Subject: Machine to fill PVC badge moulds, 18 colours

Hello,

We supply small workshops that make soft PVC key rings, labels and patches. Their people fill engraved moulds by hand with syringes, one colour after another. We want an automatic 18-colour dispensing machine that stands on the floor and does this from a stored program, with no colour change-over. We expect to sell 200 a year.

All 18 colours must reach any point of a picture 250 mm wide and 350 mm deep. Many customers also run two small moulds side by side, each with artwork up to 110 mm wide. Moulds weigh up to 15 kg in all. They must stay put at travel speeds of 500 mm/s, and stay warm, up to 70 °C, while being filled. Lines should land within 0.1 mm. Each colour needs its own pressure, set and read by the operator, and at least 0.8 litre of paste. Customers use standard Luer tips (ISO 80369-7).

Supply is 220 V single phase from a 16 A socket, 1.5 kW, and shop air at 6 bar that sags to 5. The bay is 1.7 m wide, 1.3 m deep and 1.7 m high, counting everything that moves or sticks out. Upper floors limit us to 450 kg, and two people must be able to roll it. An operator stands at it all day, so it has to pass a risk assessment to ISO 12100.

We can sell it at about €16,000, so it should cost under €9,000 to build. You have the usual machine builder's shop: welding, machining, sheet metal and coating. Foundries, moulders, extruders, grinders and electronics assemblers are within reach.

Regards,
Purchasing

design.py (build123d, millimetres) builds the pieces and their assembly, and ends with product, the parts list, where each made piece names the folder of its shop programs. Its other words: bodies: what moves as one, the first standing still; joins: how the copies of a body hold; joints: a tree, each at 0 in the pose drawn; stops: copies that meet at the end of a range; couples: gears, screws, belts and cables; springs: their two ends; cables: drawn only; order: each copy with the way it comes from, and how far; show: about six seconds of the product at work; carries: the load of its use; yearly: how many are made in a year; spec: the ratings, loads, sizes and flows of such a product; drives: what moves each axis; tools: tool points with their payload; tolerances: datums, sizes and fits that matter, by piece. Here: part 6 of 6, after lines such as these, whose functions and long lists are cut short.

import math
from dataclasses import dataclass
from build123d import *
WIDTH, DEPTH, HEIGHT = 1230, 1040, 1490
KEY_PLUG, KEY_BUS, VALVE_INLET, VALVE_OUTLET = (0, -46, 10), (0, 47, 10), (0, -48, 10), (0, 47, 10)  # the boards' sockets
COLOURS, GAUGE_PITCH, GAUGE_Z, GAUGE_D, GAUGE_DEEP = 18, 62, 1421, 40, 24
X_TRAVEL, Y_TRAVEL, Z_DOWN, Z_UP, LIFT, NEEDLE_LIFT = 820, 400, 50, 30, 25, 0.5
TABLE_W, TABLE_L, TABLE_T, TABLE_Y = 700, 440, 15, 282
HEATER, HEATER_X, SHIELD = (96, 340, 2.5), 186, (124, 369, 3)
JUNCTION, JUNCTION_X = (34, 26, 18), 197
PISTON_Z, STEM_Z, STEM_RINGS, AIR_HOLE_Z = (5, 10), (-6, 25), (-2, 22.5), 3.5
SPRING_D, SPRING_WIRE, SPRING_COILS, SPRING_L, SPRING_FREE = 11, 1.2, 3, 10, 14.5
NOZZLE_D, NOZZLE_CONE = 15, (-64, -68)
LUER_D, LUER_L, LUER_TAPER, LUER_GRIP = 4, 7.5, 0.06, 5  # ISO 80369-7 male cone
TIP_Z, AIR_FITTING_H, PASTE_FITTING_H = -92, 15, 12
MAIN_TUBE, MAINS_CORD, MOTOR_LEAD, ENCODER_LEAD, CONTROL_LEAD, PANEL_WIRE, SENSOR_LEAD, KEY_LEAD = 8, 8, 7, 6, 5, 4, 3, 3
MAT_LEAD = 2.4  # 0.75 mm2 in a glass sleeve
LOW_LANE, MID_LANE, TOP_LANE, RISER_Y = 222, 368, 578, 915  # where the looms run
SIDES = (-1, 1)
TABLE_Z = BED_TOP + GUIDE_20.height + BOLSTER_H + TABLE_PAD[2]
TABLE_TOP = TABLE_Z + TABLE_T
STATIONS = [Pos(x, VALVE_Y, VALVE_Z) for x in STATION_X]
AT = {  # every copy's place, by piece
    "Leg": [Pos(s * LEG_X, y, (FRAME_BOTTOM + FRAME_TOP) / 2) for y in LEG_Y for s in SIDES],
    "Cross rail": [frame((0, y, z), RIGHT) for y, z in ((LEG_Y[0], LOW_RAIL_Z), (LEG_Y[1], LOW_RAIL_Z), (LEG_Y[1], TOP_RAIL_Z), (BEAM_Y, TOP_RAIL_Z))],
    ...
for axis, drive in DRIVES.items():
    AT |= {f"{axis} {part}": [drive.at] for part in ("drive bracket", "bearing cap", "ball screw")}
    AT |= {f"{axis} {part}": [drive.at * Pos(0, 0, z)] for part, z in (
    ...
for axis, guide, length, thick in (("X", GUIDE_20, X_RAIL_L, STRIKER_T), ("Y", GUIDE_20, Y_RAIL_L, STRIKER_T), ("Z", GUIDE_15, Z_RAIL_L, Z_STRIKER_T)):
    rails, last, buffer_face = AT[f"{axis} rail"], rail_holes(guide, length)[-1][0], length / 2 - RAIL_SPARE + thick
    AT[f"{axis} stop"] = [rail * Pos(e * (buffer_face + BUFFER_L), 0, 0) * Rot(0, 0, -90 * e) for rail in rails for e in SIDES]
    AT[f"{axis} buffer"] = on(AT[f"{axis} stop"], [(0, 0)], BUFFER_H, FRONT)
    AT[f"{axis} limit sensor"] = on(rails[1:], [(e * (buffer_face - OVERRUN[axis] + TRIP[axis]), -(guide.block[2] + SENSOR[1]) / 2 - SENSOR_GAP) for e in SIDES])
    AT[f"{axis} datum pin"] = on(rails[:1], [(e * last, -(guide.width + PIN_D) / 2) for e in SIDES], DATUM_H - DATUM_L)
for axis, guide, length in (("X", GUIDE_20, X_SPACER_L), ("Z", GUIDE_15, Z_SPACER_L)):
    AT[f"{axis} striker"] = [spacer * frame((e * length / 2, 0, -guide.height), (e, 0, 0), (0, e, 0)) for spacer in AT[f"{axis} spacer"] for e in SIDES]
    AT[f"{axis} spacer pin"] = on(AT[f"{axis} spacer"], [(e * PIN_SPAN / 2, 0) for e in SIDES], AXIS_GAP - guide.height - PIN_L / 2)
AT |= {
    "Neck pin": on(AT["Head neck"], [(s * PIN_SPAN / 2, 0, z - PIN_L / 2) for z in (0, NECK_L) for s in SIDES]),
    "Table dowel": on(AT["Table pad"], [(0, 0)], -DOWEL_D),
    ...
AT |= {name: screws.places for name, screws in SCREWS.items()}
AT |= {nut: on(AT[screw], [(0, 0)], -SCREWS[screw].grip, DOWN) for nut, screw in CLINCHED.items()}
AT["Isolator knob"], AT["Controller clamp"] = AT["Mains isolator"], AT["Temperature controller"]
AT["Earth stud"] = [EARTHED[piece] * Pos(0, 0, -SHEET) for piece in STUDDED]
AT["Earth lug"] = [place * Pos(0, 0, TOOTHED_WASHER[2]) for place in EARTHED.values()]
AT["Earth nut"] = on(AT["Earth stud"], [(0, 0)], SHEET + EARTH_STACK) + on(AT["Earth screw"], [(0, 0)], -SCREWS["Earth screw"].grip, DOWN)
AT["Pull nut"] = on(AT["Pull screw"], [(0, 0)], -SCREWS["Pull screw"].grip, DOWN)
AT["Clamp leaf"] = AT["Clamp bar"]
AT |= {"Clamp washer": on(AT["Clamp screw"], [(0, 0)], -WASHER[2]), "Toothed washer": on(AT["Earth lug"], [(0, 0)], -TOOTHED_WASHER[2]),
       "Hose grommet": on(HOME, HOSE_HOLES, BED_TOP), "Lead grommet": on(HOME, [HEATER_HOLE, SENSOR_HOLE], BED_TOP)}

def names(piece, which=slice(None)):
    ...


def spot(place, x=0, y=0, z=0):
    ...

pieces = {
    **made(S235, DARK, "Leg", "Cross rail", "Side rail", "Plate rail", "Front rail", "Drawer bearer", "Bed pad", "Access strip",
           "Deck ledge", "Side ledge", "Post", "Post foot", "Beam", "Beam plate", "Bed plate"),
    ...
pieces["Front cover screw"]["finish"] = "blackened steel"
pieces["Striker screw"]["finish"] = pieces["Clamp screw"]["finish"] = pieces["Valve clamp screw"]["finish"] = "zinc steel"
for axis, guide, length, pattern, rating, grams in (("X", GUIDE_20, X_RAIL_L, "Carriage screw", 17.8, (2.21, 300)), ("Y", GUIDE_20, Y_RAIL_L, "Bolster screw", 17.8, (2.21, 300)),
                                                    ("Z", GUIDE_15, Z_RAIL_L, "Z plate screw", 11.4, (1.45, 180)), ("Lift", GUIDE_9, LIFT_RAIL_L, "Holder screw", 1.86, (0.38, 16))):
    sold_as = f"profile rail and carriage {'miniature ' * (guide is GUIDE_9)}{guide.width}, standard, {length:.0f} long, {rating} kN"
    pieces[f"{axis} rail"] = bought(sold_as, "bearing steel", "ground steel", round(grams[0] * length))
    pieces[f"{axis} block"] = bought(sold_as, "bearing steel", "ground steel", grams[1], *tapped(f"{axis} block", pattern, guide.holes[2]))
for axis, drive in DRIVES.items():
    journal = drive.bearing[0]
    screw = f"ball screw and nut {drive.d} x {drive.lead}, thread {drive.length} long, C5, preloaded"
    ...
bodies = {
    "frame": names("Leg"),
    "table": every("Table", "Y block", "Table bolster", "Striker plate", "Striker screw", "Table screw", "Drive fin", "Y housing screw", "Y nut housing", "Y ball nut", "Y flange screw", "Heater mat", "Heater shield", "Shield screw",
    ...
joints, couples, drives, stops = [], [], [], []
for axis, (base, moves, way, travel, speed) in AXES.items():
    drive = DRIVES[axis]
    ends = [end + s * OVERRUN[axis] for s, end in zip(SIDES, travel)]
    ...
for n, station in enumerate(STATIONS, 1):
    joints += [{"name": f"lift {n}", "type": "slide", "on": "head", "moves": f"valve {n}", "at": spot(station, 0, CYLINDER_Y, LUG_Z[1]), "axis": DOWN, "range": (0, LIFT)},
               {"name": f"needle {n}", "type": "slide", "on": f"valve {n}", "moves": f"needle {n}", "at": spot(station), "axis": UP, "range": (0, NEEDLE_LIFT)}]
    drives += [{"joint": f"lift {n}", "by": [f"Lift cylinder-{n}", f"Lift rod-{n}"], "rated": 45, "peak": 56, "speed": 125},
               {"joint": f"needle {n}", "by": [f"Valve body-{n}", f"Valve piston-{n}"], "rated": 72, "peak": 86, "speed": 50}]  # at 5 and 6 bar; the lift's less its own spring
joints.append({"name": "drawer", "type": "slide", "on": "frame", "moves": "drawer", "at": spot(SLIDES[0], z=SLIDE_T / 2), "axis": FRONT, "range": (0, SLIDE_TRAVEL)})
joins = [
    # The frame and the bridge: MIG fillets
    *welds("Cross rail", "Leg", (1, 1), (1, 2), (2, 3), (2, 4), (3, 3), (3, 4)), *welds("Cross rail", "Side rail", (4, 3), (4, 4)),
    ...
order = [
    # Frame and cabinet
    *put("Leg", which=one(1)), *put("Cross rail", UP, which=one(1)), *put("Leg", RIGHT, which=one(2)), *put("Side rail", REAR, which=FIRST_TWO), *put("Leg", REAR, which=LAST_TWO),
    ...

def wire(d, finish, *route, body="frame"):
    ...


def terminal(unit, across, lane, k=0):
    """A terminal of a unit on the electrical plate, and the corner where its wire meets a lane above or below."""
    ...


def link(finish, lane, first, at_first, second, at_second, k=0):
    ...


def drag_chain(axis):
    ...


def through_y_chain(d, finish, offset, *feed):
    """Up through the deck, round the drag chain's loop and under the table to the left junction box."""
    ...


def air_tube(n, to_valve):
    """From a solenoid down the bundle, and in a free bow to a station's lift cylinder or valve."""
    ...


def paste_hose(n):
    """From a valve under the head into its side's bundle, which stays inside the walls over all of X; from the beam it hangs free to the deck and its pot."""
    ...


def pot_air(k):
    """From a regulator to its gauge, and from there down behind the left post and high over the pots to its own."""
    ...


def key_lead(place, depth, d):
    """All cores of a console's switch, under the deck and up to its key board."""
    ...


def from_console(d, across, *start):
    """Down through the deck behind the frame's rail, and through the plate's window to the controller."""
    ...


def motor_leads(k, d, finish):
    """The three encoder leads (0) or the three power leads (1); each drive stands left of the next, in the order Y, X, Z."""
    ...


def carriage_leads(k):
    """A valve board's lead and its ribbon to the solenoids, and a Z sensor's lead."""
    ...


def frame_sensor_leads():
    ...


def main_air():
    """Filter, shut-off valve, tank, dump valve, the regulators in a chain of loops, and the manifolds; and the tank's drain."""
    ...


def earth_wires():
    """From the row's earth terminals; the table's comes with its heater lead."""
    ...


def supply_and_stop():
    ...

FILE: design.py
def heating():
    power, signal, supply = terminal("Heater relay", 12, MID_LANE - 20), terminal("Heater relay", 0, LOW_LANE - 16), terminal("Terminal row", 20, LOW_LANE - 20)
    pins, boxes = [spot(AT["Temperature controller"][0], 12 * j, 17, -70) for j in (-1, 0, 1)], AT["Heater junction box"]
    gap = -160  # between the power supply and the controller
    return [through_y_chain(CONTROL_LEAD, BLACK, -4, *power, (gap, *power[1][1:]), (gap, power[1][1], TOP_LANE)),
            through_y_chain(SENSOR_LEAD, BLACK, 4, pins[0], (*pins[0][:2], TOP_LANE + 30)),
            *[wire(SENSOR_LEAD, GREY, pin, (*pin[:2], end[1][2]), (pin[0], *end[1][1:]), *end[::-1]) for pin, end in zip(pins[1:], (signal, supply))],
            wire(PANEL_WIRE, BLACK, *[spot(box, -s * JUNCTION[0] / 2, -8, 2.5) for s, box in zip(SIDES, boxes)], body="table"),
            *[wire(MAT_LEAD, BLACK, spot(box, 5 * s, -JUNCTION[1] / 2, HEATER[2] / 2), (box.position.X + 5 * s, TABLE_Y - HEATER[1] / 2, TABLE_Z - HEATER[2] / 2), body="table") for box in boxes for s in SIDES]]


CLEAR, BLACK, GREY, AIR, LIVE, LOW_VOLTS, SAFETY, EARTH = "clear", "black rubber", "grey plastic", "blue plastic", "brown plastic", "red plastic", "yellow plastic", "#9bbf28 plastic"

# Rails. Each cable holds all the cores of its job.
#   220 V, 16 A: gland > isolator 20 A > breaker C16 > filter 20 A. With every load at its rating: drives 3 x 3.6 A, heater 2.7 A, supply 1.1 A, together 14.6 A.
#   Earth: cord > screw on the electrical plate > rail and earth terminals > cabinet, deck, both console panels, hood, table and the motors' leads.
#   220 V switched, 25 A: filter > two contactors in series > three servo drives (2.8 A to the motor, 8.5 A peak) and the heater's breaker.
#   Heater, 4 A and 30 mA: its breaker > heater relay > two mats of 300 W, in 0.75 mm2; the table loses 380 W at 80 C.
#   24 V, 8.8 A: power supply > terminal row, in four branches fused 2 A > controller and key boards 0.5 A, 36 solenoids 1.5 A, Z brake 0.3 A, fans 0.4 A,
#   relays and dump valve 0.5 A, temperature controller 0.2 A. Each board makes its own 5 V.
#   Air, 5.5 bar: filter regulator > lockable shut-off valve > tank, with a safety valve at the pots' 6 bar > dump valve > regulators and manifolds.
# Loads and inputs.
#   Y, X and Z motors: servo drives 1, 2 and 3, orange leads 4 x 0.75 mm2, screened; encoders: the same drives, green leads.
#   Z brake: drive 3's brake output, two more cores in its orange lead. X leads rise behind the right post, Z leads go on through the X chain.
#   Six limit sensors and the low-air switch: controller inputs, black leads.
#   Solenoids: a valve board for each side's nine stations, by ribbon; 24 V and the first RS-485 port in grey screened leads through the X chain.
#   Keys, toggles and selectors: a key board in each console, on the second RS-485 port in grey screened leads; a jumper tells right from left.
#   USB socket: the controller, grey lead.
#   Heater mats and thermocouple: heater relay and temperature controller, through the Y chain and the junction boxes' cut-outs.
#   Fans: terminal row; the left one draws in, the right one blows out.
#   Stop button: two channels into the safety relay, yellow leads. At once it has the drives brake, and cuts the 24 V of the solenoids and the
#   dump valve: the needles shut, the stations rise and the pots vent. After 0.3 s it opens each drive's safe torque off and both contactors,
#   and the Z brake sets. The start button resets it, through the contactors' mirror contacts.
cables = [
    *[air_tube(n, to_valve) for n in range(1, COLOURS + 1) for to_valve in (False, True)],
    *[paste_hose(n) for n in range(1, COLOURS + 1)],
    *[tube for k in range(COLOURS) for tube in pot_air(k)], *main_air(), drag_chain("X"), drag_chain("Y"),
    *supply_and_stop(), *earth_wires(), *heating(), *frame_sensor_leads(), *carriage_leads(0), *carriage_leads(1),
    *motor_leads(0, ENCODER_LEAD, "green plastic"), *motor_leads(1, MOTOR_LEAD, "orange plastic"),
    link(LIVE, MID_LANE - 10, "Circuit breaker", 0, "Mains filter", 0), link(LIVE, LOW_LANE + 8, "Mains filter", -10, "Contactor", 10, 1),
    link(LIVE, MID_LANE - 10, "Contactor", 14, "Contactor", -14, 1),
    link(LIVE, LOW_LANE + 2, "Mains filter", 10, "Terminal row", -30), link(LIVE, MID_LANE, "Terminal row", -30, "Power supply", 0),
    *[link(LIVE, MID_LANE + 6 - 5 * k, "Contactor", 7 * k - 7, "Servo drive", 0, k) for k in range(3)],
    link(LIVE, MID_LANE - 8, "Contactor", -14, "Heater breaker", 0), link(LIVE, LOW_LANE + 14, "Heater breaker", 0, "Heater relay", 12),
    *[link(SAFETY, MID_LANE + 16 - 4 * k, "Safety relay", 12 + 4 * k, "Servo drive", 12, k) for k in range(3)],
    *[link(SAFETY, LOW_LANE + 10 - 5 * k, "Safety relay", 10 - 6 * k, "Contactor", -12, k) for k in range(2)],
    link(LOW_VOLTS, MID_LANE + 6, "Power supply", 60, "Terminal row", -10), link(LOW_VOLTS, MID_LANE + 12, "Terminal row", 0, "Motion controller", -30),
    link(LOW_VOLTS, MID_LANE + 2, "Terminal row", 40, "Safety relay", -7),
    link(LOW_VOLTS, LOW_LANE + 10, "Safety relay", -6, "Terminal row", 35), link(LOW_VOLTS, MID_LANE + 8, "Terminal row", 30, "Motion controller", 0),
    link(LOW_VOLTS, MID_LANE + 4, "Terminal row", 15, "Servo drive", -12, 2),
    *[link(GREY, TOP_LANE - 26 + 5 * k, "Motion controller", 40 - 10 * k, "Servo drive", -12, k) for k in range(3)],
    *[key_lead(place, depth, d) for name, depth, d in (("Key button", 24, KEY_LEAD), ("Toggle switch", 26, PANEL_WIRE), ("Selector switch", 38, PANEL_WIRE)) for place in AT[name]],
    *[from_console(CONTROL_LEAD, 10 * s - 70, spot(board, *KEY_BUS), spot(board, *KEY_BUS[:2], KEY_BUS[2] + 22)) for s, board in zip(SIDES, AT["Key board"])],
    from_console(CONTROL_LEAD, -45, spot(AT["USB socket"][0], 0, -7.5, -30)),
]


# ---------------------------------------------------------------- the product
def fill(stations, x, y):
    """The stations drop over their cavities, open, trace a square, shut and rise."""
    def valves(joint, value):
        return {f"{joint} {n}": value for n in stations}

    return [{"move": {"X": x, "Y": y, "Z": -10}, "seconds": 0.8}, {"move": {"Z": -42, **valves("lift", LIFT)}, "seconds": 0.35}, {"move": valves("needle", NEEDLE_LIFT), "seconds": 0.1},
            *[{"move": {"X": x + dx, "Y": y - dy}, "seconds": 0.25} for dx, dy in ((30, 0), (30, 30), (0, 30), (0, 0))],
            {"move": valves("needle", 0), "seconds": 0.1}, {"move": {"Z": -10, **valves("lift", 0)}, "seconds": 0.35}]


product = {
    "name": "Automatic 18-colour PVC dispensing machine, a three-axis Cartesian robot",
    "yearly": 200,
    "pieces": pieces,
    "bodies": bodies,
    "joins": joins,
    "joints": joints,
    "stops": stops,
    "couples": couples,
    "drives": drives,
    "springs": [{"copy": f"Valve spring-{n}", "from": [f"needle {n}", spot(at, z=PISTON_Z[1])], "to": [f"valve {n}", spot(at, z=PISTON_Z[1] + SPRING_L)]} for n, at in enumerate(STATIONS, 1)],
    "tools": [{"on": "Table-1", "at": (0, TABLE_Y, TABLE_TOP), "payload_kg": 15}, {"on": "Dispensing tip-10", "at": spot(STATIONS[9], z=TIP_Z), "payload_kg": 0}],
    "carries": [{"on": ["Table-1"], "newtons": 150}],
    "tolerances": {"together": [["Carriage plate", "X spacer"], ["Z plate", "Z spacer"], ["Z plate", "Head neck"], ["Head plate", "Head neck"], ["Post foot", "Bed plate"]]},
    "cables": cables,
    "order": order,
    "show": [*fill((8, 9, 10), -110, 205), *fill((7, 9, 11), 85, 265), {"move": {"X": 0, "Y": 0, "Z": 0}, "seconds": 1}],
    "spec": {"size": [WIDTH, None, HEIGHT], "grams": 363000,
             "volts": 220, "watts": 1500, "hot": {**dict.fromkeys(names("Heater mat"), 80), **dict.fromkeys(names("Heater junction box"), 60)},
             "flows": [{"of": "PVC paste", "bar": 5, "in": spot(AT["Paste fitting"][9], z=PASTE_FITTING_H - 2), "out": spot(STATIONS[9], z=NOZZLE_CONE[1] - LUER_L + 1),
                        "open": {"needle 10": NEEDLE_LIFT}, "shut": {"needle 10": 0}}]},
}
